**Background**

A company that stages scale-vehicle shows builds and repairs its own vehicles. It needs a radio-controlled 1:10 truck chassis with eight driven wheels, the front four steered, to carry its existing body of a heavy military truck. Operators drive it in halls and on outdoor courses.

**Goals**

- Carry the 2 kg body at 1.2 m/s or more on level ground.
- Climb 1 in 8 continuously, and a 1 in 3 ramp 2 m long.
- Let neighbouring wheels on one side stand 35 mm apart in height, with all wheels on the ground.
- Keep 25 mm of ground clearance.
- Turn within a radius of 1.6 m, measured on the truck's middle line, and steer at a standstill.
- Run for 15 minutes on a battery, play engine sound, and leave one radio channel free for the body.

**Constraints**

- 30 chassis a year.
- Body: four M4 screws, 196 mm apart lengthwise and 96 mm across, the front pair 61 mm behind the second axle. Its wheel arches fix the axle spacings at 160, 308 and 132 mm, and 224 mm between tyre middles. It has room up to 170 mm above the ground.
- Length up to 870 mm; mass up to 4.5 kg without battery.
- Stock tyres: 124 x 46 mm, 1.9 inch bead. Wheels fit a 12 mm hexagon with an M4 screw.
- Stock batteries: 7.4 V, 4 Ah, up to 150 x 47 x 25 mm, 4 mm bullet contacts.
- Gravel, dust and damp grass, 0 to 35 °C; no standing water.
- Parts and bought work under €1,200 a chassis; tooling under €1,000 in all.
- The workshop has saws, a lathe, a mill, a laser cutter, printers and an electronics bench. Suppliers offer sheet metal, casting, moulding, machining, gear cutting, powder printing, rubber and circuit boards.

---

## What eight wheels carry and push

I budget 3.6 kg for the chassis. With the body and a 0.4 kg battery that is 6.0 kg, or 59 N: 7.4 N a wheel. Rolling drag is taken as 3 N.

- 1 in 8: 7.3 + 3 = 10.3 N, or 0.64 N m over all wheels at 62 mm radius.
- 1 in 3: 18.6 + 3 = 21.6 N, or 1.34 N m.
- Worst for the gears: one wedged wheel takes the whole drive.

## Choosing how the wheels move and are driven

| Question | Chosen | Weighed against it | Why it loses |
|---|---|---|---|
| Axles | half axles swinging about their drive shaft | rigid axles | four moving housings each need a jointed, sliding shaft; here one serves two axles |
| Springs | one leaf pack rocking between two axles | a spring at each wheel | a 35 mm step must then bend the springs, and wheel loads become uneven |
| Motors | one | one per axle pair | a second gearbox and controller to pay for |
| Reduction | four small stages on two shafts | two stages of 4.2:1 | wheels of 55 teeth or more are at least 56 mm across, against 30 here, and need a much larger case |
| Rails | printed sections | aluminium bar | 36 screw holes in two directions per rail, all machining cost |

## Two half axles on one line

Each half axle ends in a yoke whose two rings turn on trunnions round the backbone shaft, so its bevel gears stay in mesh at any swing. The body's arches are opposite each other, so left and right half axles must be in line. Two bevel sets therefore share each axle: module 2 passes inside module 2.5, on opposite sides, and both wheels turn the same way. There are no differentials, so tyres scrub in turns.

The front wheels swing 11.3° up and 9.55° down: 112 mm × (sin 11.3° + sin 9.55°) = 40.5 mm between neighbours. The rear pair reaches 42.9 mm. The housings' window edges are the stops. The lowest edge, on the hangers, is 32.5 mm above the ground.

## From 11,000 rpm to walking pace

The gearbox gives 29/13 × 2³ = 17.8:1, the transfer case 24/20 and the bevels 16/8: 42.8:1 in all. The wheels turn at 257 rpm without load, or 1.67 m/s.

With 85% efficiency after the gearbox, its output must give 0.64 / (2.4 × 0.85) = 0.31 N m on the long slope and 0.66 N m on the ramp. It has 0.43 N m at the motor's 6 A and 1.0 N m at 13 A. The controller allows 13 A for 3 s, then 6 A. That also caps the motor's steady load on the gears; the rotor's inertia adds shocks.

A wedged wheel sees 1.0 × 2.4 = 2.4 N m. On the small crown wheel's mean radius of 12.7 mm this is 189 N. I estimate 41 MPa in the tooth, against about 48 for sintered nylon; this needs testing. The transfer gears see 1.2 N m / 18 mm = 67 N on a 14 mm face.

## Steering four loaded tyres

Kingpins inside the rims would remove the scrub, but joint, ears and screw heads stand 54 mm high and the rim's bore is 43. The kingpins therefore lie 30 mm inside the tyre middles.

At a standstill each tyre resists with 7.4 N × 0.8 × 30 mm = 0.18 N m. The first axle turns 1.4 times as far as the servo and the second about as far, so the servo needs 2 × 0.18 × 2.4 = 0.86 N m. At 5 V an ordinary standard servo has 0.55 rated and 1.6 at stall: enough for short moves only. I therefore take a programmable one of the same size, rated for 0.9 N m at 5 V and limited to 1.3 at stall, which takes nearly a fifth of the servo's load off the knuckles. The limit is set before the servo is fitted, as the knuckle's ear would part at about 1.7 N m. At 1.3 N m the servo may draw 3 A: with 0.6 A for the sound module, 1.4 of the converter's 5 A remain for the receiver and the body. Its price and current, and the tyres' grip, guessed at 0.8, are to be checked.

A relay lever steers the first axle and, through idler arms, the second. The track rods' inner balls hang under the levers, which keeps bump steer small. The mean front lock of 21.3° gives 534 mm / tan 21.3° = 1.37 m radius.

## Springs and rails in plastic

Without wheels and half axles, 5.2 N rests on each wheel. At the front shackle that is 5.2 × 112/62 = 9.4 N. On a 49 mm arm, five leaves of 8 x 3.6 mm (86 mm³) stand at about 5 MPa.

Springs and hangers together lift each rail with 4 × 5.2 = 20.8 N, centred on the spring pivots, 454 mm apart. Spread evenly between them, the load bends the rail with 20.8 × 0.454 / 8 = 1.2 N m. The 3.5 mm splice plate has 109 mm³ at its hole, so 11 MPa at rest; three times that on bumps is to be tested. Layers run along the rail. The longest section is 247 mm, for an ordinary 250 mm printer bed.

## What each family is made of

Moulds for housings or rims would break the €1,000 tooling limit, so plastic parts are printed.

| Pieces | Material | Process | What it asks of the shape |
|---|---|---|---|
| Rails, trays, housings, swing yokes, knuckles, leaves, levers, rims | PETG | filament printing | 45° slopes, bridged recesses, loads along layers where possible |
| Gearbox housing | ASA | filament printing | the same; it bears the motor's heat |
| Transfer gears | PLA | filament printing | coarse module 1.5 |
| Gearbox gears, bevel gears, cardan parts | PA12 | nylon powder printing | small teeth and ears without weak layers |
| Half shafts, stub axles, wheel hexagons | aluminium 6061-T6 | turned, then milled or broached | bar up to 17 mm across |
| Drive shafts | hardened shaft steel | cut by abrasive disc, machined with carbide | 5 mm stock with flats and cross holes |
| Joint pins | free-cutting steel | turned and milled | slot for a driver |
| Bushes, balls | brass C360 | turned | plain sleeves and spheres |
| Joint blocks | brass C360 | sawn and drilled | 8 mm cubes |
| Motor pinion | brass C360 | turned and hobbed | 13 teeth, hub with set screw |
| Controller | FR4 | etched and populated | 54 x 28 mm |

## Bought parts and leads

Bought are the 540 motor, servo, receiver, sound module, loudspeaker, tyres, 24 hub bearings (10 x 15 x 4) and 16 shaft bearings (5 x 13 x 4). The battery lies in a well of 157 x 48 mm between the rails. In a roll-over a loose pack could tear its leads and catch fire, so a hook-and-loop strap 16 mm wide runs round the well and, through slots in its walls, over the pack. The red lead has a 15 A fuse 11 mm from the battery plug, as the one on the controller does not guard the lead itself. Servo and electronics sit on a shelf at the front and the speaker at the rear, which keeps height free. Leads follow the rails under clips and ties. A spare three-pin plug serves the body.

## Building and reaching it again

1. Press in bearings and build the half axles.
2. Bolt housings to each backbone tube, fit the shaft, close the half axles round their double pinion and screw on the hangers.
3. Build the frame; hang the transfer case and both bogies from it.
4. Fit lower cardans, springs and steering.
5. Fit the gearbox and upper cardan, then shelf, trays, leads, battery strap and wheels.

The motor leaves with its pinion through a keyhole; a key reaches its screws through two plugged holes. One screw on each axle housing opens a grease hole.

## Check against the brief

| Target | Verdict |
|---|---|
| 2 kg body at 1.2 m/s | met by calculation: about 1.6 m/s |
| 1 in 8; 1 in 3 for 2 m | met in torque by calculation: 0.31 of 0.43 N m; 0.66 of 1.0, for about 2 s; the motor's heat on long climbs is to be tested |
| 35 mm between neighbours | not shown: 40.5 mm at the front, the smaller, but about 36 with springs loaded; the leaves' creep must be worked out, and the housings' windows widened if it takes the last 1 mm |
| 25 mm clearance | to be tested: 32.5 mm unloaded, about 30 with springs loaded, which leaves 5 for tyre squash and creep |
| 1.6 m radius | to be tested: 1.37 m by geometry, but without differentials it may run wider; then the springs must move inward for more lock |
| Steering at a standstill | to be tested: 0.86 of 0.9 N m by calculation, with the tyres' grip guessed and the links' friction left out; a lasting load above 0.9 needs a stronger servo, any above 1.3 stronger knuckles too |
| 15 minutes | to be tested; the motor takes 1.5 Ah at a steady 6 A |
| Sound, free channel | met: module and speaker fitted, spare plug on its own receiver channel |
| Body, axles, tyres, battery | met: screws 196 x 96 mm, 61 behind axle 2; axles 160, 308 and 132 apart; tyres 124 x 46, 224 apart, on 12 mm hexagons; well 157 x 48 for 150 x 47 |
| 170 mm height, 870 mm length | met: 153 mm; 777 mm, about 785 with looped leads |
| 4.5 kg | to be weighed: 3.6 kg budgeted |
| Dust, damp, 0 to 35 °C | not met yet; sealed hub bearings, greased shells; the open electronics bays need lids, not in the model yet, and the PLA transfer gears, soft from about 55 °C, a temperature check under the body |
| €1,200, tooling, 30 a year | not costed; prices and printer hours must be worked out; printing without moulds, one motor and stock bought parts serve it |

I leave these weak spots open; the buyer is still to be asked, and the last must be cured before release:

- There is no slipping clutch or servo saver. An ordinary servo's 1.6 N m would put an estimated 16 MPa across the layers at the knuckle's ear when a wheel is blocked; the limit of 1.3 leaves 16 × 1.3 / 1.6 = 13 MPa, where PETG holds about 17. Repeated blows need a thicker ear or a saver. The rotor's shock on the bevel teeth must be worked out, and a clutch added if they can't bear it.
- At full lock and full bump, the inner tyre clears its spring by an estimated 0.6 mm. Lower servo end points must widen this; 1.6 m needs a mean front lock of 18.5° by geometry.
- There are no dampers. A drop of about 100 mm onto both rear axles may overload the rear leaves. Which drops the shows include is a question for the buyer; the leaves must be thickened to suit.
- There is no main switch; the battery plugs disconnect the supply. Under the screwed-on body nobody reaches the plugs in time if the truck runs away or a lead smoulders. The need for a switch that can be reached with the body on is missed: its place, its mount and the way of the red battery lead to it have to be worked out on the body. The model does not have this switch.

design.py (build123d, millimetres) builds the pieces and their assembly, and ends with product, the parts list, where each made piece names the folder of its shop programs. Part 1 of 4:

FILE: design.py
import math
from collections import defaultdict

from build123d import *


# X points forward and Y to the left. Printed pieces take thread-forming screws.
PILOT, CLEAR, HEAD_ROOM = 2.5, 3.4, 6.2  # holes for M3: thread, clearance, head
PLAY = 0.2
LEAD_IN, EDGE_BREAK, LAYER = 0.4, 0.2, 0.2

# Wheels
AXLES = (312, 152, -156, -288)
AXLE_Z, WHEEL_Y = 62, 112
TYRE_R, TYRE_HALF, LUGS, LUG_HIGH = 62, 23, 30, 1.3
WALL_RIBS, WALL_RIB_D, MOULD_SEAM = ((31, 20.4), (45, 22.7)), 1.2, (0.5, 0.3)  # rings on the side walls, and the seam round the crown
BEAD_D, BEAD_IN, BEAD_OUT, BEAD_SQUEEZE = 48.3, 12, 16, 0.6  # 1.9 inch bead seat
RIM_FLANGE, RIM_BORE, RIM_SPLIT, RIM_FACE = 2.2, 43, -1.5, 6.5
RIM_BOLTS, RIM_BOLT_R = 5, 16.5
HEX_AF, HEX_LONG, HEX_SPIGOT, HEX_COLLAR, HEX_CHAMFER = 12, 7.5, 1.5, 11.6, 13  # 12 mm model wheel hexagon
HUB_END = 108

# Bearings as bore, outside, width, and the shafts in them
HUB_BEARING, SHAFT_BEARING = (10, 15, 4), (5, 13, 4)
JOURNAL, SHOULDER, RELIEF, DRIVE_HEX, SOCKET, BROACHED_HEX, HEX_MOUTH = 10, 11, 9.7, 8.5, 8.7, 8.6, 9.1
CROWN_TAP, WHEEL_TAP = (3, 0.5, 9.5, 11.5), (4, 0.7, 10.5, 12.5)  # in a half shaft's ends: thread, pitch, tapped and drilled depth
END_CHAMFER, TAP_SINK = 0.8, 0.3
SHAFT_D, FLAT = 5, 1.25  # FLAT: from the axis to the flat
SEAT_GRIP = 0.05  # how tight a bearing's seat is; the slicer's size compensation is set on a sample so that it prints to size
RING_HUB, THRUST = 7.6, 0.4  # a shoulder that bears on the inner ring only, and how far it stands out

# Bevel sets as module and the scales of toe and heel; the small set passes inside the large one, clear of it with all the yokes' play
# Sintered nylon with 25 degree stub teeth and round roots: about 41 MPa when one wedged wheel takes the whole peak of 2.4 N m, 17 at the rating.
PINION_TEETH, CROWN_TEETH, BEVEL_SHIFT, BEVEL_FORM = 8, 16, 0.15, (25, 0.9, 1.1)  # the form: pressure angle, addendum, dedendum
SMALL_SET, LARGE_SET, BEVEL_BACKLASH, PINION_EXTRA = (2.0, 0.62, 0.97), (2.5, 0.82, 1.0), 0.2, 0.12  # a pinion's tooth is so many modules thicker, its mate's thinner
CROWN_DISH, CROWN_SOCKET, CROWN_BACK, CROWN_BACK_D, CROWN_BOSS, SHIM = 7.2, 9, 15.5, (24.5, 31), 15, 0.5
WAIST_D, PINION_PIN, PINION_PIN_LONG = 7.4, 20.5, 12  # the pin that drives the double pinion lies under the grease hole

# Swing yoke, axle housing and hanger
SWING, FRONT_DROOP, REAR_BUMP = 11.3, 9.55, 10.8  # the last two: where the other axle on the rocker meets its stop
POCKET, RING_T, RING_D, TRUNNION_D, RING_BORE = 22, 3, 26, 18, 18.4
YOKE_HALF = POCKET + 2 * RING_T + PLAY
SHELL_IN, SHELL_OUT, SHELL_ANGLE, NECK_ANGLE = 22.8, 24.2, 60, 38
YOKE_FACE, FLANGE_T, FLANGE_HALF, FLANGE_BOLT = 25, 4, 18, 11.5
NECK_HALF = YOKE_FACE * math.tan(math.radians(NECK_ANGLE))
WALL_X = YOKE_HALF + PLAY
BARREL_IN, BARREL_OUT, LUG_AT, LUG_D, BARREL_SEAT = 24.6, 27, (14, 24.2), 7.4, 1.6
DOME_END, TUBE_D, TUBE_BORE, TUBE_BOLT, TUBE_FLANGE = 41, 38, 20, 11, 5
GREASE_X, GREASE_Z, GREASE_BOSS = PINION_PIN, 24.5, (15.5, 5.7, 18.5)  # the boss inside, as its end, half width and underside
DOME_SCREWS, DOME_SCREW_Z = ((33, 11), (33, -11)), 21.5  # the housing is printed whole, so these two only fill their seats
HANGER_T, HANGER_SCREW, CAP_D, CAP_BOLT = 6, 27.4, 32, 12
HANGER_FACE = WALL_X + HANGER_T
AXLE_D, AXLE_BORE, AXLE_PILOT = 24, 13, 19

# Hooke joints
YOKE_D, YOKE_GAP, YOKE_EAR, THROAT, YOKE_SEAT = 17, 8.4, 7.6, 7.5, 12.5
BLOCK, BIG_PIN, SMALL_PIN, PIN_LONG = 8, 4, 2, 16
YOKE_LONG, YOKE_PIN, EAR_NECK, EAR_ROOT = 16.5, 12.5, 4.5, 10.6
FORK_EAR, FORK_CHAMFER, FORK_ROOT, FORK_BODY = 7, 2, 1, 9  # the milled forks of the steered wheels
SLIDE, SLIDE_FROM, SLIDE_TO, PLUNGE, CARDAN_D = 10, 13.6, 22, 1.5, 15

# Steering
# Each kingpin, lever and link turns in a reamed hole on a flanged brass bush that its screw clamps
PIVOT, PIVOT_D, PIVOT_FLANGE, PIVOT_LONG = 4, 3.95, (6.5, 0.6), {"Short": 4.3, "Medium": 8, "Long": 15.2}
KINGPIN_Y, KNUCKLE_EAR = 82, (9.5, 16)
KINGPIN_HEAD = KNUCKLE_EAR[1] + PIVOT_LONG["Medium"]
FORK_UNDER, FORK_TOP = KNUCKLE_EAR[1] + PIVOT_FLANGE[1] + PLAY / 2, KINGPIN_HEAD - PLAY
ARM_TIP, ARM_TOP, ARM_WIDE = (20, -15), 86, (8.8, 7)  # the steering arm tapers from its elbow to its eye
BALL_D, BALL_LONG, BALL_NECK, CUP_PLAY, EYE_R, EYE_T = 6.4, 8.8, 4.7, 0.1, 4.7, 5
BALL_FLANGE = (8, 0.8)  # keeps a track rod on its ball
LEVER_Z, LEVER_T, LINK_T = 81, 6, 3.5
# A track rod's inner ball hangs under its lever, on the line from the swing axis to the outer ball, so that a bump hardly steers the wheel.
OUTER_BALL_Z, INNER_BALL_Z = ARM_TOP + BALL_LONG / 2, LEVER_Z - BALL_LONG / 2
PAD_Z = LEVER_Z - PIVOT_FLANGE[1]
LEVER_HEAD_Z = PAD_Z + PIVOT_LONG["Long"]
POST_Z = LEVER_HEAD_Z - PLAY
LINK_Z = POST_Z + PIVOT_FLANGE[1]
BUCKLE_Z = LINK_Z + LINK_T + PLAY
HORN_Z = BUCKLE_Z - PIVOT_FLANGE[1]
RELAY_X, RELAY_PIN, RELAY_BALL = 266, 24, (259, 31)
IDLER_AT, IDLER_BALL = (201, 5), (205, 29)  # the idler's pivot sets how far the second axle steers
STEER = 15.5  # the servo's end points: the inner front wheel turns 22 degrees, and its tyre clears the spring over the whole swing
SERVO_X, SERVO_EAR_Z = 307, 118.3
SERVO_CASE, SERVO_UP, SERVO_DOWN, SERVO_AXIS = (40.4, 20), 10, 26.7, 10.1  # standard size servo
SERVO_EARS, SERVO_EAR_T, SERVO_HOLES = 54.5, 2.5, (49.5, 10)
SERVO_MID = SERVO_AXIS - SERVO_CASE[0] / 2
SPLINE_D, SPLINE_FROM, SPLINE_TO = 5.9, 11.6, 15.4  # 25 tooth servo spline

# Springs as centre x, centre y, eye z, arch, half lengths of the leaves from the main leaf up, and a leaf's thickness
LUG_X, LUG_IN, SHACKLE, LEAF_W, LEAF_FLAT, LEAF_BOLT = 20, 1.7, 15, 8, 11, 7
FRONT_PACK = (232, 62, AXLE_Z + SHACKLE, 2, (60, 51, 42, 33, 24), 3.6)
REAR_PACK = (-222, 71, AXLE_Z - SHACKLE, 2, (46, 37, 29, 21), 4)
SADDLE_HALF, CLAMP_T, BUSH_D, BUSH_BORE, BUSH_LONG = 5, 2.4, 5, 3.1, BALL_LONG
CHEEK_OUT, CHEEK_IN, CAP_T, CAP_CHEEK = 2.8, 4.4, 3, 3.6
FRONT_BRACKET_BOLTS, REAR_BRACKET_BOLTS = (-21, 21), (-21, 20)
FRONT_CAP_BOLT, REAR_CAP_BOLT, REAR_SHELF = (8, 112), 19.5, (73.5, 80)

# Frame
RAIL_IN, RAIL_OUT, RAIL_LOW, RAIL_TOP = 40, 52, 110, 126
RAIL_Y, RAIL_W = (RAIL_IN + RAIL_OUT) / 2, RAIL_OUT - RAIL_IN
BOLT_Z, HIGH_BOLT_Z = 114.5, 121.5
FRAME_END, RAIL_JOINTS, TENON, NOSE, NOSE_END, NOSE_Z = -367, (-120, -38, 95), (143, 177), 334, 345, 114
SPLICES = {"Rear": (-127, (-156, -142, -112, -97)), "Middle": (-39, (-68, -54, -23, -8)), "Front": (89, (62, 76, 107, 120))}
SPLICE_T, BRACKET_Y, BRACKET_TOP = 3.5, 59, 130
PAD_TOP, PAD_Y, PAD_BOLTS = 134, (39, 55), (26, 44, 69, 100)
LEFT_PAD, RIGHT_PAD, SHORT_PAD = (22, 138), (58, 146), (10, 49)
INSERT_X, INSERT_Y, INSERT_D, INSERT_LONG = (91, -105), 48, 5.6, 6  # M4 body mounts, drawn without the knurl that melts into the wall
REAR_MEMBER, MID_MEMBER = (-191, -177), (25, 40)
MOUNT_BOLTS, MOUNT_SCREW, MOUNT_TOP = (150, 161), (167.5, 35.7), 118
TRAY_X, TRAY_HALF, TRAY_WELL, TRAY_TOP, TRAY_BOLTS = (-163, 6), 56, 24, 133, (-153, -20)
BOX_X, BOX_HALF, BOX_WELL, BOX_TOP, BOX_BOLTS = (-364, -199), 54, 35, 130, (-329, -235)
FLOOR_Z, WELL_WALL, LIP_W, LIP_HIGH, MESH_PITCH, FLOOR_RELIEF, WAFFLE = 97, 3, 6, 3.5, 4.8, 0.4, (3.6, 0.8)
SHELF_X, SHELF_TOP, SHELF_BOLTS = (297, 352, 410), 124, (307, 324)
BAY_WALL, BAY_TOP, BOARD_BAY, RECEIVER_BAY = 1.6, 136, (336, -1, 31.6), (370, -29)

# Gearbox: four spur stages on two shafts
GEAR_X, GEAR_Y, GEAR_Z, CASE_WALL, MOTOR_SEAT = (156, 191), (-28, 31), (95.5, 153), 5, 3
MODULE, MOTOR_TEETH, FIRST_TEETH, SMALL_TEETH, LARGE_TEETH, SPUR_SHIFT = 1, 13, 29, 14, 28, 0.3
CENTRES = MODULE * (SMALL_TEETH + LARGE_TEETH) / 2
LAY, OUT_ANGLE = (-10, 133), -73
MOTOR = (LAY[0] + CENTRES, LAY[1])
OUT = (LAY[0] + CENTRES * math.cos(math.radians(OUT_ANGLE)), LAY[1] + CENTRES * math.sin(math.radians(OUT_ANGLE)))
PLANES = ((181, 185.2), (176, 180.5), (169.5, 175.1), (161.5, 169))
WASHER, WASHER_GROOVE = (4, 9, 0.7), 0.75  # the layshaft's retaining washer DIN 6799 as groove, outside and thickness, and its groove's width
GEAR_BUSH = (SHAFT_D + 0.04, 8, 10)  # bore, outside, length
CASE_BOLTS = ((-22.5, 116.5), (2.5, 149), (26, 139), (17, 107))
MOTOR_D, MOTOR_CAN, MOTOR_BOSS, MOTOR_SHAFT, MOTOR_REACH, MOTOR_BOLT = 35.8, 46, 13, 3.175, 16, 12.5  # 540 motor face
PINION_HUB, PINION_LONG, PINION_FACE, GRUB_AT = 10, 10.5, 5, 8
KEYHOLE_D, KEYHOLE_OFF = 16.2, 3  # the motor is slid out of mesh and leaves with its pinion

# Transfer case
DROP_X, DROP_HALF, DROP_Z, DROP_IN = (17, 53), 21, (48.5, 124.4), 103
DROP_MODULE, DROP_TEETH, DROP_SHIFTS, DROP_FACE = 1.5, (20, 24), (0.4, -0.4), 14
DROP_OUT, DROP_MID = DROP_IN - DROP_MODULE * sum(DROP_TEETH) / 2, sum(DROP_X) / 2
DROP_BOLTS, DROP_SIDE_BOLTS, DROP_SIDE_Z = ((10, 121), (-10, 121), (15, 53.5), (-15, 53.5)), (23, 47), 87

# Electrics
BOARD, BOARD_AT, TAPE_T = (54, 28, 1.6), (366, 15.3), 2
BATTERY_PADS, MOTOR_PADS, SIGNAL_PADS, SIGNAL_PITCH, WIRE_HOLE = (23.5, 9.5), (-24, 10.5), 24.5, 4.6, 2.15  # on the board
RECEIVER, RECEIVER_AT = (24, 22, 12), (384, -14.5)
PLUG, PLUG_IN = (14, 7.6, 2.5), 6  # three-pin servo plug, 2.54 pitch
SOCKETS = [(y, z) for z in (9.4, 6, 2.6) for y in (-5, 5)]
SPEAKER, SPEAKER_X, SPEAKER_Z, SPEAKER_BOLTS = (80, 44), -314, FLOOR_Z + 2, (72, 36)
MODULE_SIZE, MODULE_X = (62, 7, 25), -239
TIE_W, TIE_T, BUNDLE_D = 2.5, 1, 10.4
BUNDLE_Y, BUNDLE_Z, SLEEVE_X, TIE_X, TIE_WEB = 24, 139, 276, (300, 323), 6
SLEEVE, SLEEVE_PITCH, BULLET_D = (4.6, 32), 5.2, 4  # shrink sleeve over a pair of bullet contacts; 4 mm battery bullets
SPLICE_SLEEVE, LEAD_D = (4.6, 32), 3.2  # shrink sleeve over a joint in a battery lead, and that lead
CLIP_BASE, CLIP_WAY, CLIP_WALL = (8, 11, 0.8), (8, 4.6), 1  # stick-on cable clip
RAIL_CLIPS, SHELF_CLIPS = ((283, 123), (217, 123), (113, 120.5), (70, 120.5)), ((344, -25.5, 15), (329.5, -2, 90))  # x and z; x, y and turn
TAB_AT, TAB = (10.4, 9.5), (0.8, 5, 6.5)  # a brush hood's solder tabs
PACK_HIGH, STRAP, STRAP_SLOT, STRAP_X = 25, (16, 0.6), (18, 5), sum(TRAY_X) / 2  # the highest battery, the strap's woven band and its slots in the well
FUSE = (7.5, 36)  # shrink sleeve over the battery lead's fuse

X, Y, Z = Vector(1, 0, 0), Vector(0, 1, 0), Vector(0, 0, 1)
CUT, KEEP = Mode.SUBTRACT, Mode.INTERSECT
SIDES = (1, -1)
ACROSS = {"X": (Plane.YZ, X), "Y": (Plane.XZ, Y), "Z": (Plane.XY, Z)}


def polar(r, angle):
    return r * math.cos(math.radians(angle)), r * math.sin(math.radians(angle))


def both_sides(half):
    """A half outline, completed by its mirror image in the first coordinate."""
    return [*half, *[(-u, v) for u, v in reversed(half) if u]]


def pivot_z(pack):
    return pack[2] - EYE_R + pack[3] + len(pack[4]) * pack[5] + SADDLE_HALF


# Features. A sketch across X has the coordinates (y, z), across Y (x, z) and across Z (x, y).

def pad(sketch, axis, start, end, mode=Mode.ADD):
    plane, way = ACROSS[axis]
    extrude(Pos(way * start) * plane.location * sketch, amount=end - start, dir=way, mode=mode)


def outline(points, radius=0):
    with BuildSketch() as shape:
        area = sum(a[0] * b[1] - a[1] * b[0] for a, b in zip(points, [*points[1:], points[0]]))
        Polygon(*(points if area > 0 else points[::-1]), align=None)
        if radius:
            fillet(shape.vertices(), radius)
    return shape.sketch


def discs(d, *centres):
    with BuildSketch() as shape:
        with Locations(*(centres or [(0, 0)])):
            Circle(d / 2)
    return shape.sketch


def hexagon(across_flats, turn=0):
    with BuildSketch() as shape:
        RegularPolygon(across_flats / 2, 6, major_radius=False, rotation=turn)
    return shape.sketch


def bar(width, *points):
    """A round-ended strip through the points."""
    with BuildSketch() as shape:
        for a, b in zip(points, points[1:]):
            with Locations(((a[0] + b[0]) / 2, (a[1] + b[1]) / 2)):
                SlotCenterToCenter(math.dist(a, b), width, rotation=math.degrees(math.atan2(b[1] - a[1], b[0] - a[0])))
    return shape.sketch


def block(xs, ys, zs, mode=Mode.ADD):
    with Locations((min(xs), min(ys), min(zs))):
        Box(abs(xs[1] - xs[0]), abs(ys[1] - ys[0]), abs(zs[1] - zs[0]), align=Align.MIN, mode=mode)


def holes(d, axis, start, end, *centres):
    pad(discs(d, *centres), axis, start, end, CUT)


def spun(points, axis="Z", mode=Mode.ADD, centre=(0, 0)):
    """Revolves (radius, height) points about an axis through the centre."""
    plane, way = ACROSS[axis]
    solid = revolve(Plane.XZ * outline(points), Axis.Z, mode=Mode.PRIVATE)
    add(Plane(plane.from_local_coords(centre), x_dir=plane.x_dir, z_dir=way) * solid, mode=mode)


def bearing_seat(size, axis, mouth, way, centre=(0, 0), blind=False):
    """A seat with a lead-in, as deep as the bearing is wide; the floor of a blind one is sunk to clear the inner ring."""
    r, floor = (size[1] - SEAT_GRIP) / 2, mouth + way * size[2]
    spun([(0, mouth), (r + LEAD_IN, mouth), (r, mouth + way * LEAD_IN), (r, floor), (0, floor)], axis, CUT, centre)
    if blind:
        holes(size[1] - 2.5, axis, *sorted((floor, floor + way * 2 * LAYER)), centre)


def countersink(d, axis, mouth, way, centre=(0, 0)):
    spun([(0, mouth), (d / 2, mouth), (0, mouth + way * d / 2)], axis, CUT, centre)


def bridged(pocket, d, axis, ceiling, way, *centres):
    """Two steps of one layer in a pocket's ceiling, so that it prints as straight bridges round its hole."""
    for centre in centres or [(0, 0)]:
        for layers, half in ((1, 4 * d), (2, d / 2)):
            pad(Pos(centre) * (pocket & outline(both_sides([(d / 2, -half), (d / 2, half)]))), axis, *sorted((ceiling, ceiling + way * layers * LAYER)), CUT)


def ball_socket(place):
    """A cup that a ball drops into from above, flared for its lower neck."""
    seat, mouth, lip = (BALL_D + CUP_PLAY) / 2, BALL_D / 2 - 0.15, 1.3
    with BuildSketch(Plane.XZ) as section:
        with BuildLine():
            ThreePointArc((mouth, -lip), (seat, 0), (mouth, lip))
            Polyline((mouth, lip), (mouth + 0.5, 5), (0, 5), (0, -5), (mouth + 0.5, -5), (mouth, -lip))
        make_face()
        Rectangle(seat, 5, align=Align.MIN)
    add(place * revolve(section.sketch, Axis.Z, mode=Mode.PRIVATE), mode=CUT)


def keyed_bore(play=PLAY / 2):
    """The bore for a drive shaft, with its flat toward the second coordinate."""
    with BuildSketch() as shape:
        Circle((SHAFT_D + play) / 2)
        with Locations((0, FLAT + (SHAFT_D + play) / 2)):
            Rectangle(2 * SHAFT_D, SHAFT_D, mode=CUT)
    return shape.sketch


def flank(module, teeth, shift, backlash, form=(20, 1, 1.25)):
    """Radius and half angle of an involute tooth at its root, foot, middle and tip."""
    pressure, pitch = math.radians(form[0]), module * teeth / 2
    base, root, tip = pitch * math.cos(pressure), pitch + module * (shift - form[2]), pitch + module * (shift + form[1])
    involute = lambda r: math.tan(math.acos(base / r)) - math.acos(base / r)
    at_base = (module * (math.pi / 2 + 2 * shift * math.tan(pressure)) - backlash) / (2 * pitch) + involute(pitch)
    foot = max(base, root + 0.2 * module)
    return [(r, at_base - involute(max(r, base))) for r in (root, foot, (foot + tip) / 2, tip)]


def spur(module, teeth, shift=0.0, backlash=0.12, phase=90):
    """A spur gear's outline with a tooth at the phase angle."""
    points = flank(module, teeth, shift, backlash)
    right, left = ([polar(r, side * math.degrees(a)) for r, a in points] for side in (-1, 1))
    with BuildSketch() as tooth:
        with BuildLine():
            Polyline(right[1], (right[0][0] * 0.9, right[0][1] * 0.9), (left[0][0] * 0.9, left[0][1] * 0.9), left[1])
            ThreePointArc(*right[1:])
            ThreePointArc(right[3], (points[3][0], 0), left[3])
            ThreePointArc(*left[1:])
        make_face()
    with BuildSketch() as shape:
        Circle(points[0][0])
        with PolarLocations(0, teeth, phase):
            add(tooth.sketch)
    return shape.sketch


def cone_point(module, teeth, mate, height, scale=1.0):
    """Radius and distance from the apex of a point on a bevel gear's back cone, so many modules above the pitch cone."""
    angle = math.atan2(teeth, mate)
    return scale * module * (teeth / 2 + height * math.cos(angle)), scale * module * (mate / 2 - height * math.sin(angle))


def bevel_gaps(module, teeth, mate, shift, thinner, toe, phase):
    """Cuts straight bevel teeth about Z; the apex is the origin, and a gap lies at the phase angle."""
    angle = math.atan2(teeth, mate)
    virtual = teeth / math.cos(angle)
    points = flank(module, virtual, shift, BEVEL_BACKLASH / 2 + thinner * module, BEVEL_FORM)
    points.append((points[3][0] + 0.4 * module, points[3][1]))

    def section(scale):
        def spot(k, side):
            r, half = points[k][0], side * (math.pi / virtual - points[k][1])
            radius, z = cone_point(module, teeth, mate, r * math.cos(half) / module - virtual / 2, scale)
            return Vector(radius, scale * r * math.sin(half), z)
        edges = [Edge.make_three_point_arc(spot(1, -1), spot(0, 0), spot(1, 1)), Edge.make_line(spot(4, -1), spot(4, 1))]
        for side in SIDES:
            edges += [Edge.make_three_point_arc(*(spot(k, side) for k in (1, 2, 3))), Edge.make_line(spot(3, side), spot(4, side))]
        return Wire(edges)

    gap = Solid.make_loft([section(toe - 0.06), section(1.06)], ruled=True)
    with PolarLocations(0, teeth, phase):
        add(gap, mode=CUT)


# Wheels, about Z with the outer side up

def crown_line(half):
    """A smooth section line through (radius, height) points, mirrored about the tyre's middle."""
    Spline(*half, *[(r, -z) for r, z in reversed(half) if z])


def tyre_room(inset):
    """The section of the room inside the tyre."""
    bead = (BEAD_D / 2 + 4.4 + inset, 16.5 - inset)
    with BuildSketch(Plane.XZ) as section:
        with BuildLine():
            crown_line([bead, (41, 20.8 - inset), (50, 19.4 - inset), (56 - inset, 12.2 - inset), (TYRE_R - LUG_HIGH - 2.2 - inset, 0)])
            Line(bead, (bead[0], -bead[1]))
        make_face()
    return section.sketch


def make_tyre():
    seat, flange, pitch = (BEAD_D / 2, BEAD_OUT), (BEAD_D / 2 + RIM_FLANGE, BEAD_OUT + RIM_FLANGE), 360 / LUGS
    with BuildPart() as lugs:
        with BuildSketch(Plane.XZ):
            with BuildLine():
                crown_line([(48.5, 22.9), (52.3, 22.1), (56.9, 18.7), (59.7, 13.4), (TYRE_R, 0)])
                Line((48.5, 22.9), (48.5, -22.9))
            make_face()
            with Locations((TYRE_R, 0)):
                Rectangle(2 * MOULD_SEAM[1], MOULD_SEAM[0], mode=CUT)
        revolve(axis=Axis.Z)
        with BuildSketch(Plane.YZ):  # one pitch of the chevron: shoulder lug, diamond and centre block
            add(outline([(-2.5, 8.6), (-4.9, 6.5), (-6.6, 9.8), (-7.2, 15), (-6, 21), (-5.2, 24), (-3, 24), (-2.4, 21), (-1.9, 15), (-1, 10)]))
            add(outline([(-4.2, 5.6), (-1.2, 2.2), (2.6, 5.2), (-0.4, 8.8)]))
            mirror(about=Plane.XZ)
            add(outline([(0.2, 0), (4.2, -4.4), (6.6, -1.6), (11.6, -1.6), (11.6, 1.6), (6.6, 1.6), (4.2, 4.4)]))
        extrude(amount=TYRE_R + 1, mode=KEEP)
    with BuildPart() as segment:
        with BuildSketch(Plane.XZ):
            with BuildLine():
                crown_line([flange, (33, 21.4), (41, TYRE_HALF), (51, 21.5), (56, 17.5), (58.4, 13), (TYRE_R - LUG_HIGH, 0)])
                Polyline(flange, seat, (seat[0], -seat[1]), (flange[0], -flange[1]))
            make_face()
            add(discs(WALL_RIB_D, *[(r, side * z) for r, z in WALL_RIBS for side in SIDES]))
            Rectangle(BEAD_D + 9, 2 * BEAD_IN, mode=CUT)
        revolve(axis=Axis.Z)
        with PolarLocations(0, 3, 180 - pitch, 2 * pitch, endpoint=True):
            add(lugs.part)
        revolve(tyre_room(0), Axis.Z, mode=CUT)
        pad(outline([(0, 0), polar(2 * TYRE_R, 183 - pitch), polar(2 * TYRE_R, 183)]), "Z", -30, 30, KEEP)
    with BuildPart() as tyre:
        add(segment.part.solid().fuse(*[Rot(0, 0, k * pitch) * segment.part.solid() for k in range(1, LUGS)], glue=True))
    return tyre.part


def make_tyre_foam():
    with BuildPart() as foam:
        revolve(tyre_room(0.15), Axis.Z)
    return foam.part


def make_bead_ring():  # the beads are clamped between it and the rim's flanges
    r, half = BEAD_D / 2, BEAD_IN + BEAD_SQUEEZE
    with BuildPart() as ring:
        spun([(r + 0.6, -half), (r + 2.2, -half), (r + 2.2, half), (r + 0.6, half), (r + 0.1, half - 0.5), (r + 0.1, 0.5 - half)])
    return ring.part


RIM_BOLT_CIRCLE = [polar(RIM_BOLT_R, 360 * k / RIM_BOLTS) for k in range(RIM_BOLTS)]


def rim_barrel(way):
    seat, edge = BEAD_D / 2, way * (BEAD_OUT + RIM_FLANGE + 0.8)
    return [(seat - LEAD_IN, RIM_SPLIT), (seat, RIM_SPLIT + way * LEAD_IN), (seat, way * BEAD_OUT), (seat + RIM_FLANGE, way * (BEAD_OUT + RIM_FLANGE)),
            (seat + RIM_FLANGE, edge), (RIM_BORE / 2 + 1.5, edge), (RIM_BORE / 2, edge - way * 3)]


def make_outer_rim():
    seat, socket = HUB_END + HEX_LONG - WHEEL_Y, hexagon(HEX_AF + PLAY)
    with BuildPart() as rim:
        spun([(0, RIM_SPLIT), *rim_barrel(1), (RIM_BORE / 2, RIM_FACE + 1.5), (RIM_BORE / 2 - 1.5, RIM_FACE), (11.5, RIM_FACE), (9.5, RIM_FACE + 7),
              (5, RIM_FACE + 7), (5, RIM_FACE), (0, RIM_FACE)])
        pad(socket, "Z", RIM_SPLIT, seat, CUT)
        bridged(socket, 4.4, "Z", seat, 1)
        holes(4.4, "Z", RIM_SPLIT, RIM_FACE)
        holes(CLEAR, "Z", RIM_SPLIT, RIM_FACE, *RIM_BOLT_CIRCLE)
        holes(5.5, "Z", RIM_SPLIT, RIM_FACE, *[(-u, -v) for u, v in RIM_BOLT_CIRCLE])
    return rim.part


def make_inner_rim():
    with BuildPart() as rim:
        spun([(AXLE_D / 2 + 1, RIM_SPLIT), *rim_barrel(-1), (RIM_BORE / 2, RIM_SPLIT - 7), (AXLE_D / 2 + 1, RIM_SPLIT - 7)])
        holes(PILOT, "Z", RIM_SPLIT - 7, RIM_SPLIT, *RIM_BOLT_CIRCLE)
    return rim.part


def make_wheel_hex():
    with BuildPart() as hub:
        pad(hexagon(HEX_AF), "Z", 0, HEX_LONG)
        spun([(0, 0), (HEX_COLLAR / 2, 0), (HEX_COLLAR / 2, HEX_SPIGOT), (HEX_CHAMFER / 2 + 1, HEX_SPIGOT), (HEX_CHAMFER / 2 + 1, HEX_LONG - 1),
              (HEX_CHAMFER / 2, HEX_LONG), (0, HEX_LONG)], mode=KEEP)
        countersink(HEX_MOUTH, "Z", 0, 1)
        pad(hexagon(BROACHED_HEX), "Z", 0, HEX_LONG, CUT)
    return hub.part


# Half shafts and bevel gears, about Z

# A half shaft bottoms in its crown wheel's socket, and the wheel's hexagon seats on its shoulder. Each end is its shoulder, its face and its thread.
CROWN_SEAT = CROWN_BACK + SHIM + HUB_BEARING[2]
CROWN_END, WHEEL_END = (CROWN_BACK + SHIM - PLAY, CROWN_SOCKET, CROWN_TAP), (HUB_END, HUB_END + HEX_LONG - 0.3, WHEEL_TAP)
FRONT_SHAFT_END = (KINGPIN_Y - CROWN_END[0], KINGPIN_Y - CROWN_END[1], CROWN_TAP)
STUB_END = (WHEEL_END[0] - KINGPIN_Y, WHEEL_END[1] - KINGPIN_Y, WHEEL_TAP)
SHAFT_ENDS = {"Front half shaft": [FRONT_SHAFT_END], "Stub axle": [STUB_END], "Rear half shaft": [CROWN_END, WHEEL_END]}
RELIEF_SPAN, RELIEF_RAMP = (YOKE_SEAT + HUB_BEARING[2] + 0.5, KINGPIN_Y - CROWN_SEAT - 0.5), 1  # the front shaft is eased between its seats


def hexagon_end(shoulder, face, tap, turn=0):
    """Mills the driving hexagon on a shaft's end, and taps it for the end screw."""
    way, (d, pitch, tapped, drilled) = math.copysign(1, shoulder - face), tap
    pad(discs(SHOULDER) - hexagon(DRIVE_HEX, turn), "Z", *sorted((shoulder, face)), CUT)
    holes(d, "Z", *sorted((face, face + way * tapped)))
    holes(d - pitch, "Z", *sorted((face, face + way * drilled)))
    countersink(d + 2 * TAP_SINK, "Z", face, way)


def yoke_ears(pin, end):
    """The printed fork of a Hooke joint: its centre is the origin, its pin lies along X and its hub along Z."""
    ear = outline(both_sides([(YOKE_EAR / 2, 0), (YOKE_EAR / 2, EAR_NECK), (EAR_ROOT / 2, THROAT), (EAR_ROOT / 2, end)]))
    pad(discs(YOKE_EAR) + ear, "X", -YOKE_D / 2, YOKE_D / 2)
    pad(discs(YOKE_D), "Z", -YOKE_EAR, THROAT, KEEP)
    block((-YOKE_GAP / 2, YOKE_GAP / 2), (-YOKE_D, YOKE_D), (-YOKE_EAR, THROAT), CUT)
    holes(pin + PLAY, "X", -YOKE_D, YOKE_D)
    pad(discs(YOKE_D), "Z", THROAT, end)


def forked_profile(face, relieved):
    """Radius and height along a forked shaft, from its hexagon end to the fork's body."""
    r, (low, high) = JOURNAL / 2, RELIEF_SPAN
    relief = [(r, high), (RELIEF / 2, high - RELIEF_RAMP), (RELIEF / 2, low + RELIEF_RAMP), (r, low)] if relieved else []
    return [(r - END_CHAMFER, face), (r, face - END_CHAMFER), *relief, (r, YOKE_SEAT), (SHOULDER / 2, YOKE_SEAT),
            (SHOULDER / 2, FORK_BODY + (YOKE_D - SHOULDER) / 2), (YOKE_D / 2, FORK_BODY)]


FORK_HOLES = {"Front half shaft": BIG_PIN, "Stub axle": SMALL_PIN + 0.1}


def forked_shaft(name, relieved, turn):
    """Turned from bar, with the fork of a Hooke joint milled in its head; the joint's centre is the origin."""
    (end,), tip, ear = SHAFT_ENDS[name], -FORK_EAR / 2, FORK_EAR / 2
    with BuildPart() as shaft:
        spun([(0, end[1]), *forked_profile(end[1], relieved), (YOKE_D / 2, tip), (0, tip)])
        pad(outline(both_sides([(YOKE_GAP / 2, 2 * tip), (YOKE_GAP / 2, THROAT)]), FORK_ROOT), "Y", -YOKE_D, YOKE_D, CUT)
        for side in SIDES:
            pad(outline([(side * ear, 2 * tip), (side * YOKE_D, 2 * tip), (side * YOKE_D, THROAT), (side * ear, THROAT)], FORK_ROOT), "X", -YOKE_D, YOKE_D, CUT)
            pad(outline([(side * (ear - FORK_CHAMFER), tip), (side * ear, tip), (side * ear, tip + FORK_CHAMFER)]), "X", -YOKE_D, YOKE_D, CUT)
        holes(FORK_HOLES[name], "X", -YOKE_D, YOKE_D)
        hexagon_end(*end, turn)
    return shaft.part


def make_front_half_shaft():
    return forked_shaft("Front half shaft", True, 30)


def make_stub_axle():
    return forked_shaft("Stub axle", False, 0)


def make_rear_half_shaft():
    r, inner, outer, hub_seat = JOURNAL / 2, CROWN_END[1], WHEEL_END[1], HUB_END - HUB_BEARING[2]
    with BuildPart() as shaft:
        spun([(0, inner), (r - END_CHAMFER, inner), (r, inner + END_CHAMFER), (r, CROWN_SEAT), (SHOULDER / 2, CROWN_SEAT), (SHOULDER / 2, hub_seat),
              (r, hub_seat), (r, outer - END_CHAMFER), (r - END_CHAMFER, outer), (0, outer)])
        for end in SHAFT_ENDS["Rear half shaft"]:
            hexagon_end(*end)
    return shaft.part


def make_joint_block():
    with BuildPart() as cross:
        Box(BLOCK, BLOCK, BLOCK)
        holes(BIG_PIN, "Y", -BLOCK, BLOCK)
        holes(SMALL_PIN, "X", -BLOCK, BLOCK)
    return cross.part


BIG_PIN_D, PIN_HOLE, PIN_CHAMFER, PIN_SINK, PIN_SLOT = BIG_PIN - 0.04, SMALL_PIN + 0.1, 0.3, 3, (1, 0.8)


def make_joint_pin():  # locked in its block by the small pin that crosses it; a driver in its slot turns the cross hole into line
    with BuildPart() as pin:
        Cylinder(BIG_PIN_D / 2, PIN_LONG)
        chamfer(pin.edges().filter_by(GeomType.CIRCLE), PIN_CHAMFER)
        holes(PIN_HOLE, "X", -BIG_PIN, BIG_PIN)
        for side in SIDES:
            countersink(PIN_SINK, "X", side * BIG_PIN_D / 2, -side)
        block((-BIG_PIN, BIG_PIN), (-PIN_SLOT[0] / 2, PIN_SLOT[0] / 2), (PIN_LONG / 2 - PIN_SLOT[1], PIN_LONG / 2), CUT)
    return pin.part


ADDENDUM, UNDER_ROOT = BEVEL_FORM[1], -BEVEL_FORM[2] - 0.1


def pinion_point(module, height, scale=1.0):
    return cone_point(module, PINION_TEETH, CROWN_TEETH, BEVEL_SHIFT + height, scale)


def bevel_pinion(module, toe, heel):
    """A pinion with the hub that bears on its bearing's inner ring."""
    rear, front, back = pinion_point(module, UNDER_ROOT, heel), pinion_point(module, UNDER_ROOT, toe), POCKET - THRUST
    with BuildPart() as gear:
        spun([(0, front[1]), front, pinion_point(module, ADDENDUM, toe), pinion_point(module, ADDENDUM, heel), rear, (rear[0], back), (RING_HUB / 2, back),
              (RING_HUB / 2, POCKET), (0, POCKET)])
        bevel_gaps(module, PINION_TEETH, CROWN_TEETH, BEVEL_SHIFT, -PINION_EXTRA, toe, 180 / PINION_TEETH)
    return gear.part


def make_double_pinion():  # both pinions of an axle, driven by the shaft's flat over their whole length and by a pin in the large one's back
    small, large = (pinion_point(module, UNDER_ROOT, toe) for module, toe, _ in (SMALL_SET, LARGE_SET))
    with BuildPart() as gear:
        add(bevel_pinion(*LARGE_SET))
        add(bevel_pinion(*SMALL_SET), rotation=(180, 0, 0))
        spun([(0, -small[1]), (WAIST_D / 2, -small[1]), (WAIST_D / 2, small[1]), large, (0, large[1])])
        pad(keyed_bore(PLAY), "Z", -POCKET, POCKET, CUT)
        for side in SIDES:
            countersink(SHAFT_D + 1.2, "Z", side * POCKET, -side)
        pad(bar(SMALL_PIN + 0.1, (0, -PINION_PIN_LONG / 2 + 0.6), (0, PINION_PIN_LONG / 2 - 0.6)), "Z", PINION_PIN - SMALL_PIN / 2 - PLAY, POCKET, CUT)
    return gear.part


def crown_wheel(module, toe, heel, back_d):
    point = lambda height, scale: cone_point(module, CROWN_TEETH, PINION_TEETH, height - BEVEL_SHIFT, scale)
    rear, front = point(UNDER_ROOT, heel), point(UNDER_ROOT, toe)
    with BuildPart() as gear:
        spun([(0, front[1]), front, point(ADDENDUM, toe), point(ADDENDUM, heel), rear, (back_d / 2, CROWN_BACK), (0, CROWN_BACK)])
        Sphere(SHELL_IN - 2 * PLAY, rotation=(0, 0, 180 / CROWN_TEETH), mode=KEEP)
        pad(discs(CROWN_BOSS), "Z", CROWN_DISH, CROWN_BACK)
        holes(HEAD_ROOM, "Z", 0, CROWN_DISH)
        holes(CLEAR, "Z", 0, CROWN_BACK)
        pad(hexagon(SOCKET), "Z", CROWN_SOCKET, CROWN_BACK, CUT)
        countersink(SOCKET + 2 * LEAD_IN, "Z", CROWN_BACK, -1)
        bevel_gaps(module, CROWN_TEETH, PINION_TEETH, -BEVEL_SHIFT, PINION_EXTRA, toe, 0)
    return gear.part


def make_small_crown_wheel():
    return crown_wheel(*SMALL_SET, CROWN_BACK_D[0])


def make_large_crown_wheel():
    return crown_wheel(*LARGE_SET, CROWN_BACK_D[1])


def tube(outside, bore, length):
    with BuildPart() as part:
        pad(discs(outside), "Z", 0, length)
        chamfer(part.edges().filter_by(GeomType.CIRCLE), EDGE_BREAK)
        holes(bore, "Z", 0, length)
    return part.part


# Half axles: the origin lies on the backbone's axis and Y points to the wheel

FLANGE_SPOTS = [(u * FLANGE_BOLT, v * FLANGE_BOLT) for u in SIDES for v in SIDES]


def sector(angle, radius):
    return outline([(0, 0), polar(radius, -angle), (radius, -radius * 0.6), (radius, radius * 0.6), polar(radius, angle)])


def make_swing_yoke():  # the rings of the left and right yoke lie side by side on the trunnions
    near, far = (POCKET, POCKET + RING_T), (-YOKE_HALF, RING_T - YOKE_HALF)
    floor, neck = CROWN_BACK + SHIM, polar(31, NECK_ANGLE)
    with BuildPart() as yoke:
        pad(discs(2 * SHELL_OUT) & sector(SHELL_ANGLE, 40), "X", -YOKE_HALF, YOKE_HALF)
        pad(outline([(0, 0), (neck[0], -neck[1]), (YOKE_FACE, -neck[1]), (YOKE_FACE, neck[1]), neck]), "X", -YOKE_HALF, YOKE_HALF)
        pad(discs(2 * SHELL_IN) & outline([(-1, -30), (floor, -30), (floor, 30), (-1, 30)]), "X", -POCKET, POCKET, CUT)
        holes(RING_D + 0.8, "X", -YOKE_HALF, YOKE_HALF)
        for ring in (near, far):
            pad(discs(RING_D) + (discs(RING_D + 4) & sector(SHELL_ANGLE, 40)), "X", *ring)
        holes(RING_BORE, "X", -YOKE_HALF, YOKE_HALF)
        bearing_seat(HUB_BEARING, "Y", floor, 1)
        holes(AXLE_BORE, "Y", floor, YOKE_FACE)
        spun([(0, YOKE_FACE), (AXLE_PILOT / 2 + 0.1, YOKE_FACE), (AXLE_BORE / 2, YOKE_FACE - (AXLE_PILOT - AXLE_BORE) / 2 - 0.1), (0, YOKE_FACE - 3.1)], "Y",
             CUT)
        holes(PILOT, "Y", floor - 1, YOKE_FACE, *FLANGE_SPOTS)
    return yoke.part


def axle_tube(end, lug_y, rib_end):
    """Flange, pilot, tube, side ribs and the shackle's lug, which points along X."""
    back = YOKE_FACE + FLANGE_T
    pad(outline(both_sides([(FLANGE_HALF - 6, -NECK_HALF), (FLANGE_HALF, 6 - NECK_HALF), (FLANGE_HALF, NECK_HALF - 6), (FLANGE_HALF - 6, NECK_HALF)]), 3), "Y",
        YOKE_FACE, back)
    spun([(0, YOKE_FACE - 2), (AXLE_PILOT / 2 - 2, YOKE_FACE - 2), (AXLE_PILOT / 2, YOKE_FACE), (AXLE_D / 2, YOKE_FACE), (AXLE_D / 2, end - 0.6),
          (AXLE_D / 2 - 0.6, end), (0, end)], "Y")
    pad(outline([(1 - FLANGE_HALF, back), (FLANGE_HALF - 1, back), (FLANGE_HALF - 1, lug_y - 14), (8, lug_y - 8), (-8, rib_end),
                 (1 - FLANGE_HALF, rib_end - 7)]), "Z", -6, 6)
    pad(bar(2 * EYE_R, (8, 0), (LUG_X, 0)), "Y", lug_y - LUG_IN, lug_y - LUG_IN + EYE_T)
    holes(BALL_D + PLAY, "Y", lug_y - LUG_IN, lug_y + EYE_T, (LUG_X, 0))  # the shackle's ball slides here as the axle swings
    holes(AXLE_BORE, "Y", YOKE_FACE - 2, end)
    holes(CLEAR, "Y", YOKE_FACE, back, *FLANGE_SPOTS)
    bearing_seat(HUB_BEARING, "Y", end, -1)


def sloped_shoulder(mouth):
    """Eases the shoulder of a hub bearing's seat that opens onto the bed, so that it prints without support."""
    floor, r = mouth - HUB_BEARING[2], HUB_BEARING[1] / 2 - 0.3
    spun([(0, floor), (r, floor), (r - 1, floor - 1.2), (0, floor - 1.2)], "Y", CUT)


def make_rear_axle_tube():
    with BuildPart() as part:
        axle_tube(HUB_END, REAR_PACK[1], 74)
        sloped_shoulder(HUB_END)
    return part.part


def make_front_axle_tube():
    end, web = KINGPIN_Y - YOKE_SEAT, KINGPIN_HEAD - 3
    with BuildPart() as part:
        for side in SIDES:
            pad(outline([(56, side * 9), (end, side * 9), (end, side * web), (67, side * web)]), "X", -6, 6)
            ear = outline(both_sides([(6, end - 2), (7.5, end), (7.5, end + 4), (4.7, KINGPIN_Y + 1.7)])) + discs(10, (0, KINGPIN_Y))
            pad(ear, "Z", *sorted((side * FORK_UNDER, side * web)))
            pad(bar(8, (0, KINGPIN_Y - 3), (0, KINGPIN_Y)), "Z", *sorted((side * FORK_UNDER, side * FORK_TOP)))
        holes(PIVOT, "Z", -FORK_TOP, FORK_TOP, (0, KINGPIN_Y))
        axle_tube(end, FRONT_PACK[1], end - 1)
    return part.part


def knuckle(hand):
    """The origin is the middle of the kingpin; the arm reaches along hand x X."""
    end, top = HUB_END - KINGPIN_Y, ARM_TOP - AXLE_Z
    root, elbow, tip = (hand * 1.5, 14), (hand * 14.5, -1), (hand * ARM_TIP[0], ARM_TIP[1])
    slant = math.degrees(math.atan2(tip[0] - elbow[0], elbow[1] - tip[1]))
    taper = Location(elbow, slant) * outline(both_sides([(ARM_WIDE[0] / 2, 0), (ARM_WIDE[1] / 2, -math.dist(elbow, tip))]))
    with BuildPart() as part:
        pad(bar(ARM_WIDE[0], root, elbow) + taper + discs(9, tip), "Z", 8, top)
        pad(outline([(0, 0), elbow, root]), "Z", *KNUCKLE_EAR)  # a web under the fork ties the arm to the upper ear
        pad(outline([(20, 8), (20, 14), (11, 17.5), (-8, top), (-25, top), (-25, top - 7), (-12, top - 7), (6, 10), (9, 10), (9, 8)]), "X", -30, 30, KEEP)
        spun([(0, YOKE_SEAT), (AXLE_D / 2, YOKE_SEAT), (AXLE_D / 2, end - 0.6), (AXLE_D / 2 - 0.6, end), (0, end)], "Y")
        for side in SIDES:
            pad(bar(10, (0, 0), (0, YOKE_SEAT + 2)), "Z", *sorted(side * z for z in KNUCKLE_EAR))
        holes(PILOT, "Z", -KNUCKLE_EAR[1], KNUCKLE_EAR[1])
        holes(PILOT, "Z", 8, top, tip)
        holes(YOKE_D + 2, "Y", 5, YOKE_SEAT)
        holes(AXLE_BORE, "Y", YOKE_SEAT, end)
        bearing_seat(HUB_BEARING, "Y", YOKE_SEAT, 1)
        bearing_seat(HUB_BEARING, "Y", end, -1)
        sloped_shoulder(end)
    return part.part


def make_knuckle():
    return knuckle(1)


def make_mirrored_knuckle():
    with BuildPart() as part:
        add(mirror(knuckle(1), Plane.YZ, mode=Mode.PRIVATE))
    return part.part


# Backbone: the origin is the middle of the axle and X points to the middle of the bogie

LUG_SPOTS = [(u * LUG_AT[0], v * LUG_AT[1]) for u in SIDES for v in SIDES]
TUBE_SPOTS = [(u * TUBE_BOLT, v * TUBE_BOLT) for u in SIDES for v in SIDES]


def barrel_section(grow=0.0):
    """The roof and floor of the axle housing; the windows between them stop the swing."""
    edge = polar(50, NECK_ANGLE + SWING)
    with BuildSketch() as section:
        Circle(BARREL_OUT + grow)
        add(discs(LUG_D + 2 * grow, *LUG_SPOTS))
        Circle(BARREL_IN - grow, mode=CUT)
        for side in SIDES:
            add(outline([(side * grow * 1.4, 0), (side * (edge[0] + grow * 1.4), edge[1]), (side * (edge[0] + grow * 1.4), -edge[1])]), mode=CUT)
    return section.sketch


def trunnion(way):
    spun([(0, way * POCKET), (TRUNNION_D / 2 - LEAD_IN, way * POCKET), (TRUNNION_D / 2, way * (POCKET + LEAD_IN)), (TRUNNION_D / 2, way * WALL_X),
          (0, way * WALL_X)], "X")
    bearing_seat(SHAFT_BEARING, "X", way * POCKET, way)
    holes(SHAFT_BEARING[1] - 2.5, "X", -DOME_END, DOME_END)


def make_axle_housing():
    with BuildPart() as housing:
        pad(discs(2 * BARREL_OUT) + discs(LUG_D, *LUG_SPOTS), "X", WALL_X, DOME_END)
        spun([(0, WALL_X), (TUBE_D / 2 + DOME_END - WALL_X + 0.5, WALL_X), (TUBE_D / 2, DOME_END), (0, DOME_END)], "X", KEEP)
        pad(barrel_section(), "X", -WALL_X - BARREL_SEAT, WALL_X)
        trunnion(1)
        spun([(0, DOME_END), (TUBE_BORE / 2 + 2.1, DOME_END), (0, DOME_END - TUBE_BORE / 2 - 2.1)], "X", CUT)
        holes(PILOT, "X", -WALL_X - BARREL_SEAT, 9 - WALL_X, *LUG_SPOTS)
        holes(CLEAR, "X", WALL_X, DOME_END, *TUBE_SPOTS)
        holes(HEAD_ROOM, "X", WALL_X, WALL_X + 3.2, *TUBE_SPOTS)
        holes(HEAD_ROOM, "Z", DOME_SCREW_Z, BARREL_OUT + 2, *DOME_SCREWS)
        holes(PILOT, "Z", DOME_SCREW_Z - 6.6, DOME_SCREW_Z, *DOME_SCREWS)
        block((GREASE_BOSS[0], WALL_X), (-GREASE_BOSS[1], GREASE_BOSS[1]), (GREASE_BOSS[2], BARREL_IN + 0.5))
        block((GREASE_X - 3.5, YOKE_HALF), (-4, 4), (GREASE_Z, BARREL_OUT + 1), CUT)
        holes(PILOT, "Z", GREASE_BOSS[2], GREASE_Z, (GREASE_X, 0))  # opens over the large pinion, between the yokes' shells
    return housing.part


HANGER_CROWN, HANGER_TOP = LUG_AT[1] + LUG_D / 2 + 1.6, RAIL_LOW - AXLE_Z


def hanger_plate(wing, boss):
    """The plate that shuts an axle housing, and the wings that hang it under the rails."""
    with BuildPart() as hanger:
        pad(outline(both_sides([(18.5, -HANGER_CROWN), (28, -10), *wing])), "X", -HANGER_FACE, -WALL_X)
        fillet(hanger.edges().filter_by(Axis.X).filter_by_position(Axis.Z, -HANGER_CROWN, HANGER_CROWN - 1), 6)
        for side in SIDES:
            block((-HANGER_FACE, 4.4 - HANGER_SCREW), (side * RAIL_IN, side * RAIL_OUT), (HANGER_TOP - boss, HANGER_TOP))
            holes(PILOT, "Z", HANGER_TOP - 10, HANGER_TOP, (-HANGER_SCREW, side * RAIL_Y))
        pad(barrel_section(0.1), "X", -WALL_X - BARREL_SEAT, -WALL_X, CUT)
        trunnion(-1)
        holes(CLEAR, "X", -HANGER_FACE, -WALL_X, *LUG_SPOTS)
        holes(PILOT, "X", -HANGER_FACE, -WALL_X, (CAP_BOLT, 0), (-CAP_BOLT, 0))
    return hanger.part


def make_hanger():
    with BuildPart() as hanger:
        add(hanger_plate([(RAIL_OUT, 24), (RAIL_OUT, HANGER_TOP), (RAIL_IN, HANGER_TOP), (RAIL_IN, HANGER_CROWN)], 12))
        for side in SIDES:
            pad(outline([(side * 25, 0), (side * 42, 23), (side * 25, 23)], 2), "X", -HANGER_FACE, -WALL_X, CUT)
    return hanger.part


def make_nose_hanger():  # its cross bar ties the rails' front ends
    under = HANGER_TOP - 10
    return hanger_plate([(28, under - 6), (34, under), (RAIL_OUT, under), (RAIL_OUT, HANGER_TOP)], 10)


def make_end_cap():
    with BuildPart() as cap:
        spun([(0, 0), (CAP_D / 2, 0), (CAP_D / 2, 3.4), (CAP_D / 2 - 1, 4.4), (0, 4.4)])
        holes(CLEAR, "Z", 0, 5, (CAP_BOLT, 0), (-CAP_BOLT, 0))
        for side in SIDES:
            pad(bar(HEAD_ROOM, (side * CAP_BOLT, 0), (side * CAP_D, 0)), "Z", 2.4, 5, CUT)
    return cap.part

def backbone_tube(half):
    """The origin is the middle of the bogie. The nuts of the flange bolts slide into slots that keep them from turning."""
    slot = outline([(-3.3, 0), (-1.65, -2.85), (TUBE_BOLT, -2.85), (TUBE_BOLT, 2.85), (-1.65, 2.85)])
    end = [(TUBE_D / 2, half), (TUBE_BORE / 2 + 2, half), (TUBE_BORE / 2 + 1, half + 1), (TUBE_BORE / 2, half + 1)]
    spun([*end, *[(r, -x) for r, x in reversed(end)]], "X")
    for u, v in TUBE_SPOTS:
        for side in SIDES:
            pad(Location((u, v), math.degrees(math.atan2(v, u))) * slot, "X", *sorted((side * (half - TUBE_FLANGE), side * (half - TUBE_FLANGE - 12))), CUT)
            holes(CLEAR, "X", *sorted((side * half, side * (half - TUBE_FLANGE))), (u, v))


def make_front_backbone_tube():
    centre, half = FRONT_PACK[0], AXLES[0] - FRONT_PACK[0] - DOME_END
    pivots = [(RELAY_X - centre, 0), *[(IDLER_AT[0] - centre, side * IDLER_AT[1]) for side in SIDES]]
    with BuildPart() as part:
        block((half - 10, half), (-5, 5), (TUBE_BORE / 2 + 3, PAD_Z - AXLE_Z))
        block((-half, IDLER_AT[0] - centre + 4.5), (-10, 10), (TUBE_BORE / 2 + 3, PAD_Z - AXLE_Z))
        backbone_tube(half)
        block((-half, half), (-10, 10), (PAD_Z - AXLE_Z, TUBE_D), CUT)
        holes(PILOT, "Z", 0, PAD_Z - AXLE_Z, *pivots)
    return part.part


def make_rear_backbone_tube():
    with BuildPart() as part:
        backbone_tube(AXLES[2] - REAR_PACK[0] - DOME_END)
    return part.part


# Steering levers and links, lying flat; each origin is its first pivot

def from_spot(spot, origin):
    return spot[0] - origin[0], spot[1] - origin[1]


def make_relay_lever():
    ball, high = from_spot(RELAY_BALL, (RELAY_X, 0)), POST_Z - LEVER_Z
    pins, balls = [(0, side * RELAY_PIN) for side in SIDES], [(ball[0], side * ball[1]) for side in SIDES]
    with BuildPart() as lever:
        pad(bar(7, balls[0], *pins, balls[1]) + discs(8, *balls), "Z", 0, LEVER_T)
        pad(bar(7, *pins), "Z", 0, high - 4)
        pad(discs(9), "Z", 0, high)
        for side in SIDES:
            pad(bar(8, (0, side * (RELAY_PIN - 5)), (0, side * RELAY_PIN)), "Z", 0, high)
        holes(PIVOT, "Z", 0, high)
        holes(PILOT, "Z", 0, high, *pins, *balls)
    return lever.part


IDLER_LONG, DRAG_LONG = math.dist(IDLER_AT, IDLER_BALL), math.dist((RELAY_X, RELAY_PIN), IDLER_BALL)


def make_idler_arm():
    tip, high = (IDLER_LONG, 0), POST_Z - LEVER_Z
    with BuildPart() as arm:
        pad(bar(6, (0, 0), tip), "Z", 0, high - 4)
        pad(discs(8, (0, 0), tip), "Z", 0, high)
        holes(PIVOT, "Z", 0, high)
        holes(PILOT, "Z", 0, high, tip)
    return arm.part


def make_drag_link():
    eyes = (0, 0), (DRAG_LONG, 0)
    with BuildPart() as link:
        pad(bar(5.5, *eyes), "Z", 0, LINK_T)
        chamfer(link.edges().filter_by(Plane.XY), 0.8)
        pad(discs(8, *eyes), "Z", 0, LINK_T)
        holes(PIVOT, "Z", 0, LINK_T, *eyes)
    return link.part


def pivot_bush(size):
    with BuildPart() as bush:
        pad(discs(PIVOT_D), "Z", 0, PIVOT_LONG[size])
        chamfer(bush.edges().group_by(Axis.Z)[-1], EDGE_BREAK / 2)
        pad(discs(PIVOT_FLANGE[0]), "Z", 0, PIVOT_FLANGE[1])
        holes(BUSH_BORE, "Z", 0, PIVOT_LONG[size])
    return bush.part


def make_short_pivot_bush():
    return pivot_bush("Short")


def make_medium_pivot_bush():
    return pivot_bush("Medium")


def make_long_pivot_bush():
    return pivot_bush("Long")


ARM_TIPS = [(AXLES[0] + ARM_TIP[0], KINGPIN_Y + ARM_TIP[1]), (AXLES[1] - ARM_TIP[0], KINGPIN_Y + ARM_TIP[1])]


def track_rod(reach, thick):
    """It rises from the inner ball, the origin, to the outer one; its eyes lie level."""
    rise = OUTER_BALL_Z - INNER_BALL_Z
    with BuildPart() as rod:
        with BuildSketch(Plane((0, 0, 0), x_dir=Y, z_dir=(reach, 0, rise))):
            RectangleRounded(5.5, thick, 1)
        extrude(amount=math.hypot(reach, rise))
        for x, z, way in ((0, 0, 1), (reach, rise, -1)):
            pad(discs(2 * EYE_R, (x, 0)), "Z", z - EYE_T / 2, z + EYE_T / 2)
            pad(discs(2 * EYE_R - 1, (x, 0)), "Z", *sorted((z, z + way * (BALL_LONG / 2 - 1.1))))  # keeps the eye level with its ball
            ball_socket(Pos(x, 0, z) * Rot(180 if way > 0 else 0, 0, 0))
    return rod.part


def make_first_track_rod():
    return track_rod(math.dist(RELAY_BALL, ARM_TIPS[0]), EYE_T - 1)


def make_second_track_rod():  # as thick as its eyes, so that it stays straight when the servo stalls on a blocked wheel
    return track_rod(math.dist(IDLER_BALL, ARM_TIPS[1]), EYE_T)


def make_pivot_ball():
    with BuildPart() as ball:
        Sphere(BALL_D / 2)
        Cylinder(BALL_NECK / 2, BALL_LONG)
        holes(BUSH_BORE, "Z", -BALL_LONG, BALL_LONG)
    return ball.part


def make_rod_ball():
    with BuildPart() as ball:
        add(make_pivot_ball())
        pad(discs(BALL_FLANGE[0]) - discs(BUSH_BORE), "Z", BALL_LONG / 2 - BALL_FLANGE[1], BALL_LONG / 2)
    return ball.part


# Leaf springs: the origin is the rocker's pivot, and the leaves hang under the saddle.
# The wheels follow the ground by the rocker. Under the loaded truck the leaves stand at 5 MPa and their ends rise 1.3 in front and 0.6 behind;
# they bear ten times that load. A pack is drawn as printed and moves as one rigid piece

def leaf(pack, layer):
    _, _, _, arch, halves, thick = pack
    span, half = halves[0] - LEAF_FLAT, halves[layer]
    lowest, bend = -SADDLE_HALF - len(halves) * thick, (span ** 2 + arch ** 2) / (2 * arch)
    low, eye = lowest + layer * thick, (halves[0], lowest - arch + EYE_R)
    height = lambda x, z: lowest - bend + math.sqrt((bend + z - lowest) ** 2 - (x - LEAF_FLAT) ** 2)
    with BuildPart() as part:
        with BuildSketch(Plane.XZ):
            with BuildLine():
                for z in (low, low + thick):
                    Line((0, z), (LEAF_FLAT, z))
                    ThreePointArc(*[(x, height(x, z)) for x in (LEAF_FLAT, (LEAF_FLAT + half) / 2, half)])
                Line((half, height(half, low)), (half, height(half, low + thick)))
                Line((0, low), (0, low + thick))
            make_face()
            if layer == 0:
                add(discs(2 * EYE_R + 0.2, eye))
            mirror(about=Plane.YZ)
        extrude(amount=LEAF_W / 2, both=True)
        holes(CLEAR, "Z", lowest, 0, (LEAF_BOLT, 0), (-LEAF_BOLT, 0))
        if layer == 0:
            holes(BUSH_D + 0.25, "Y", -LEAF_W, LEAF_W, eye, (-eye[0], eye[1]))
    return part.part


def make_front_main_leaf():
    return leaf(FRONT_PACK, 0)


def make_front_second_leaf():
    return leaf(FRONT_PACK, 1)


def make_front_third_leaf():
    return leaf(FRONT_PACK, 2)


def make_front_fourth_leaf():
    return leaf(FRONT_PACK, 3)


def make_front_fifth_leaf():
    return leaf(FRONT_PACK, 4)


def make_rear_main_leaf():
    return leaf(REAR_PACK, 0)


def make_rear_second_leaf():
    return leaf(REAR_PACK, 1)


def make_rear_third_leaf():
    return leaf(REAR_PACK, 2)


def make_rear_fourth_leaf():
    return leaf(REAR_PACK, 3)


def make_spring_saddle():
    with BuildPart() as saddle:
        Box(2 * LEAF_FLAT, LEAF_W, 2 * SADDLE_HALF)
        chamfer(saddle.edges().filter_by(Axis.Y).group_by(Axis.Z)[-1], 1.2)
        holes(BUSH_D + 0.25, "Y", -LEAF_W, LEAF_W)
        holes(PILOT, "Z", -SADDLE_HALF, SADDLE_HALF, (LEAF_BOLT, 0), (-LEAF_BOLT, 0))
    return saddle.part


def make_spring_clamp():
    with BuildPart() as plate:
        block((-LEAF_FLAT, LEAF_FLAT), (-LEAF_W / 2, LEAF_W / 2), (0, CLAMP_T))
        holes(CLEAR, "Z", 0, CLAMP_T, (LEAF_BOLT, 0), (-LEAF_BOLT, 0))
    return plate.part


def make_rocker_bush():
    return tube(BUSH_D, BUSH_BORE, BUSH_LONG)
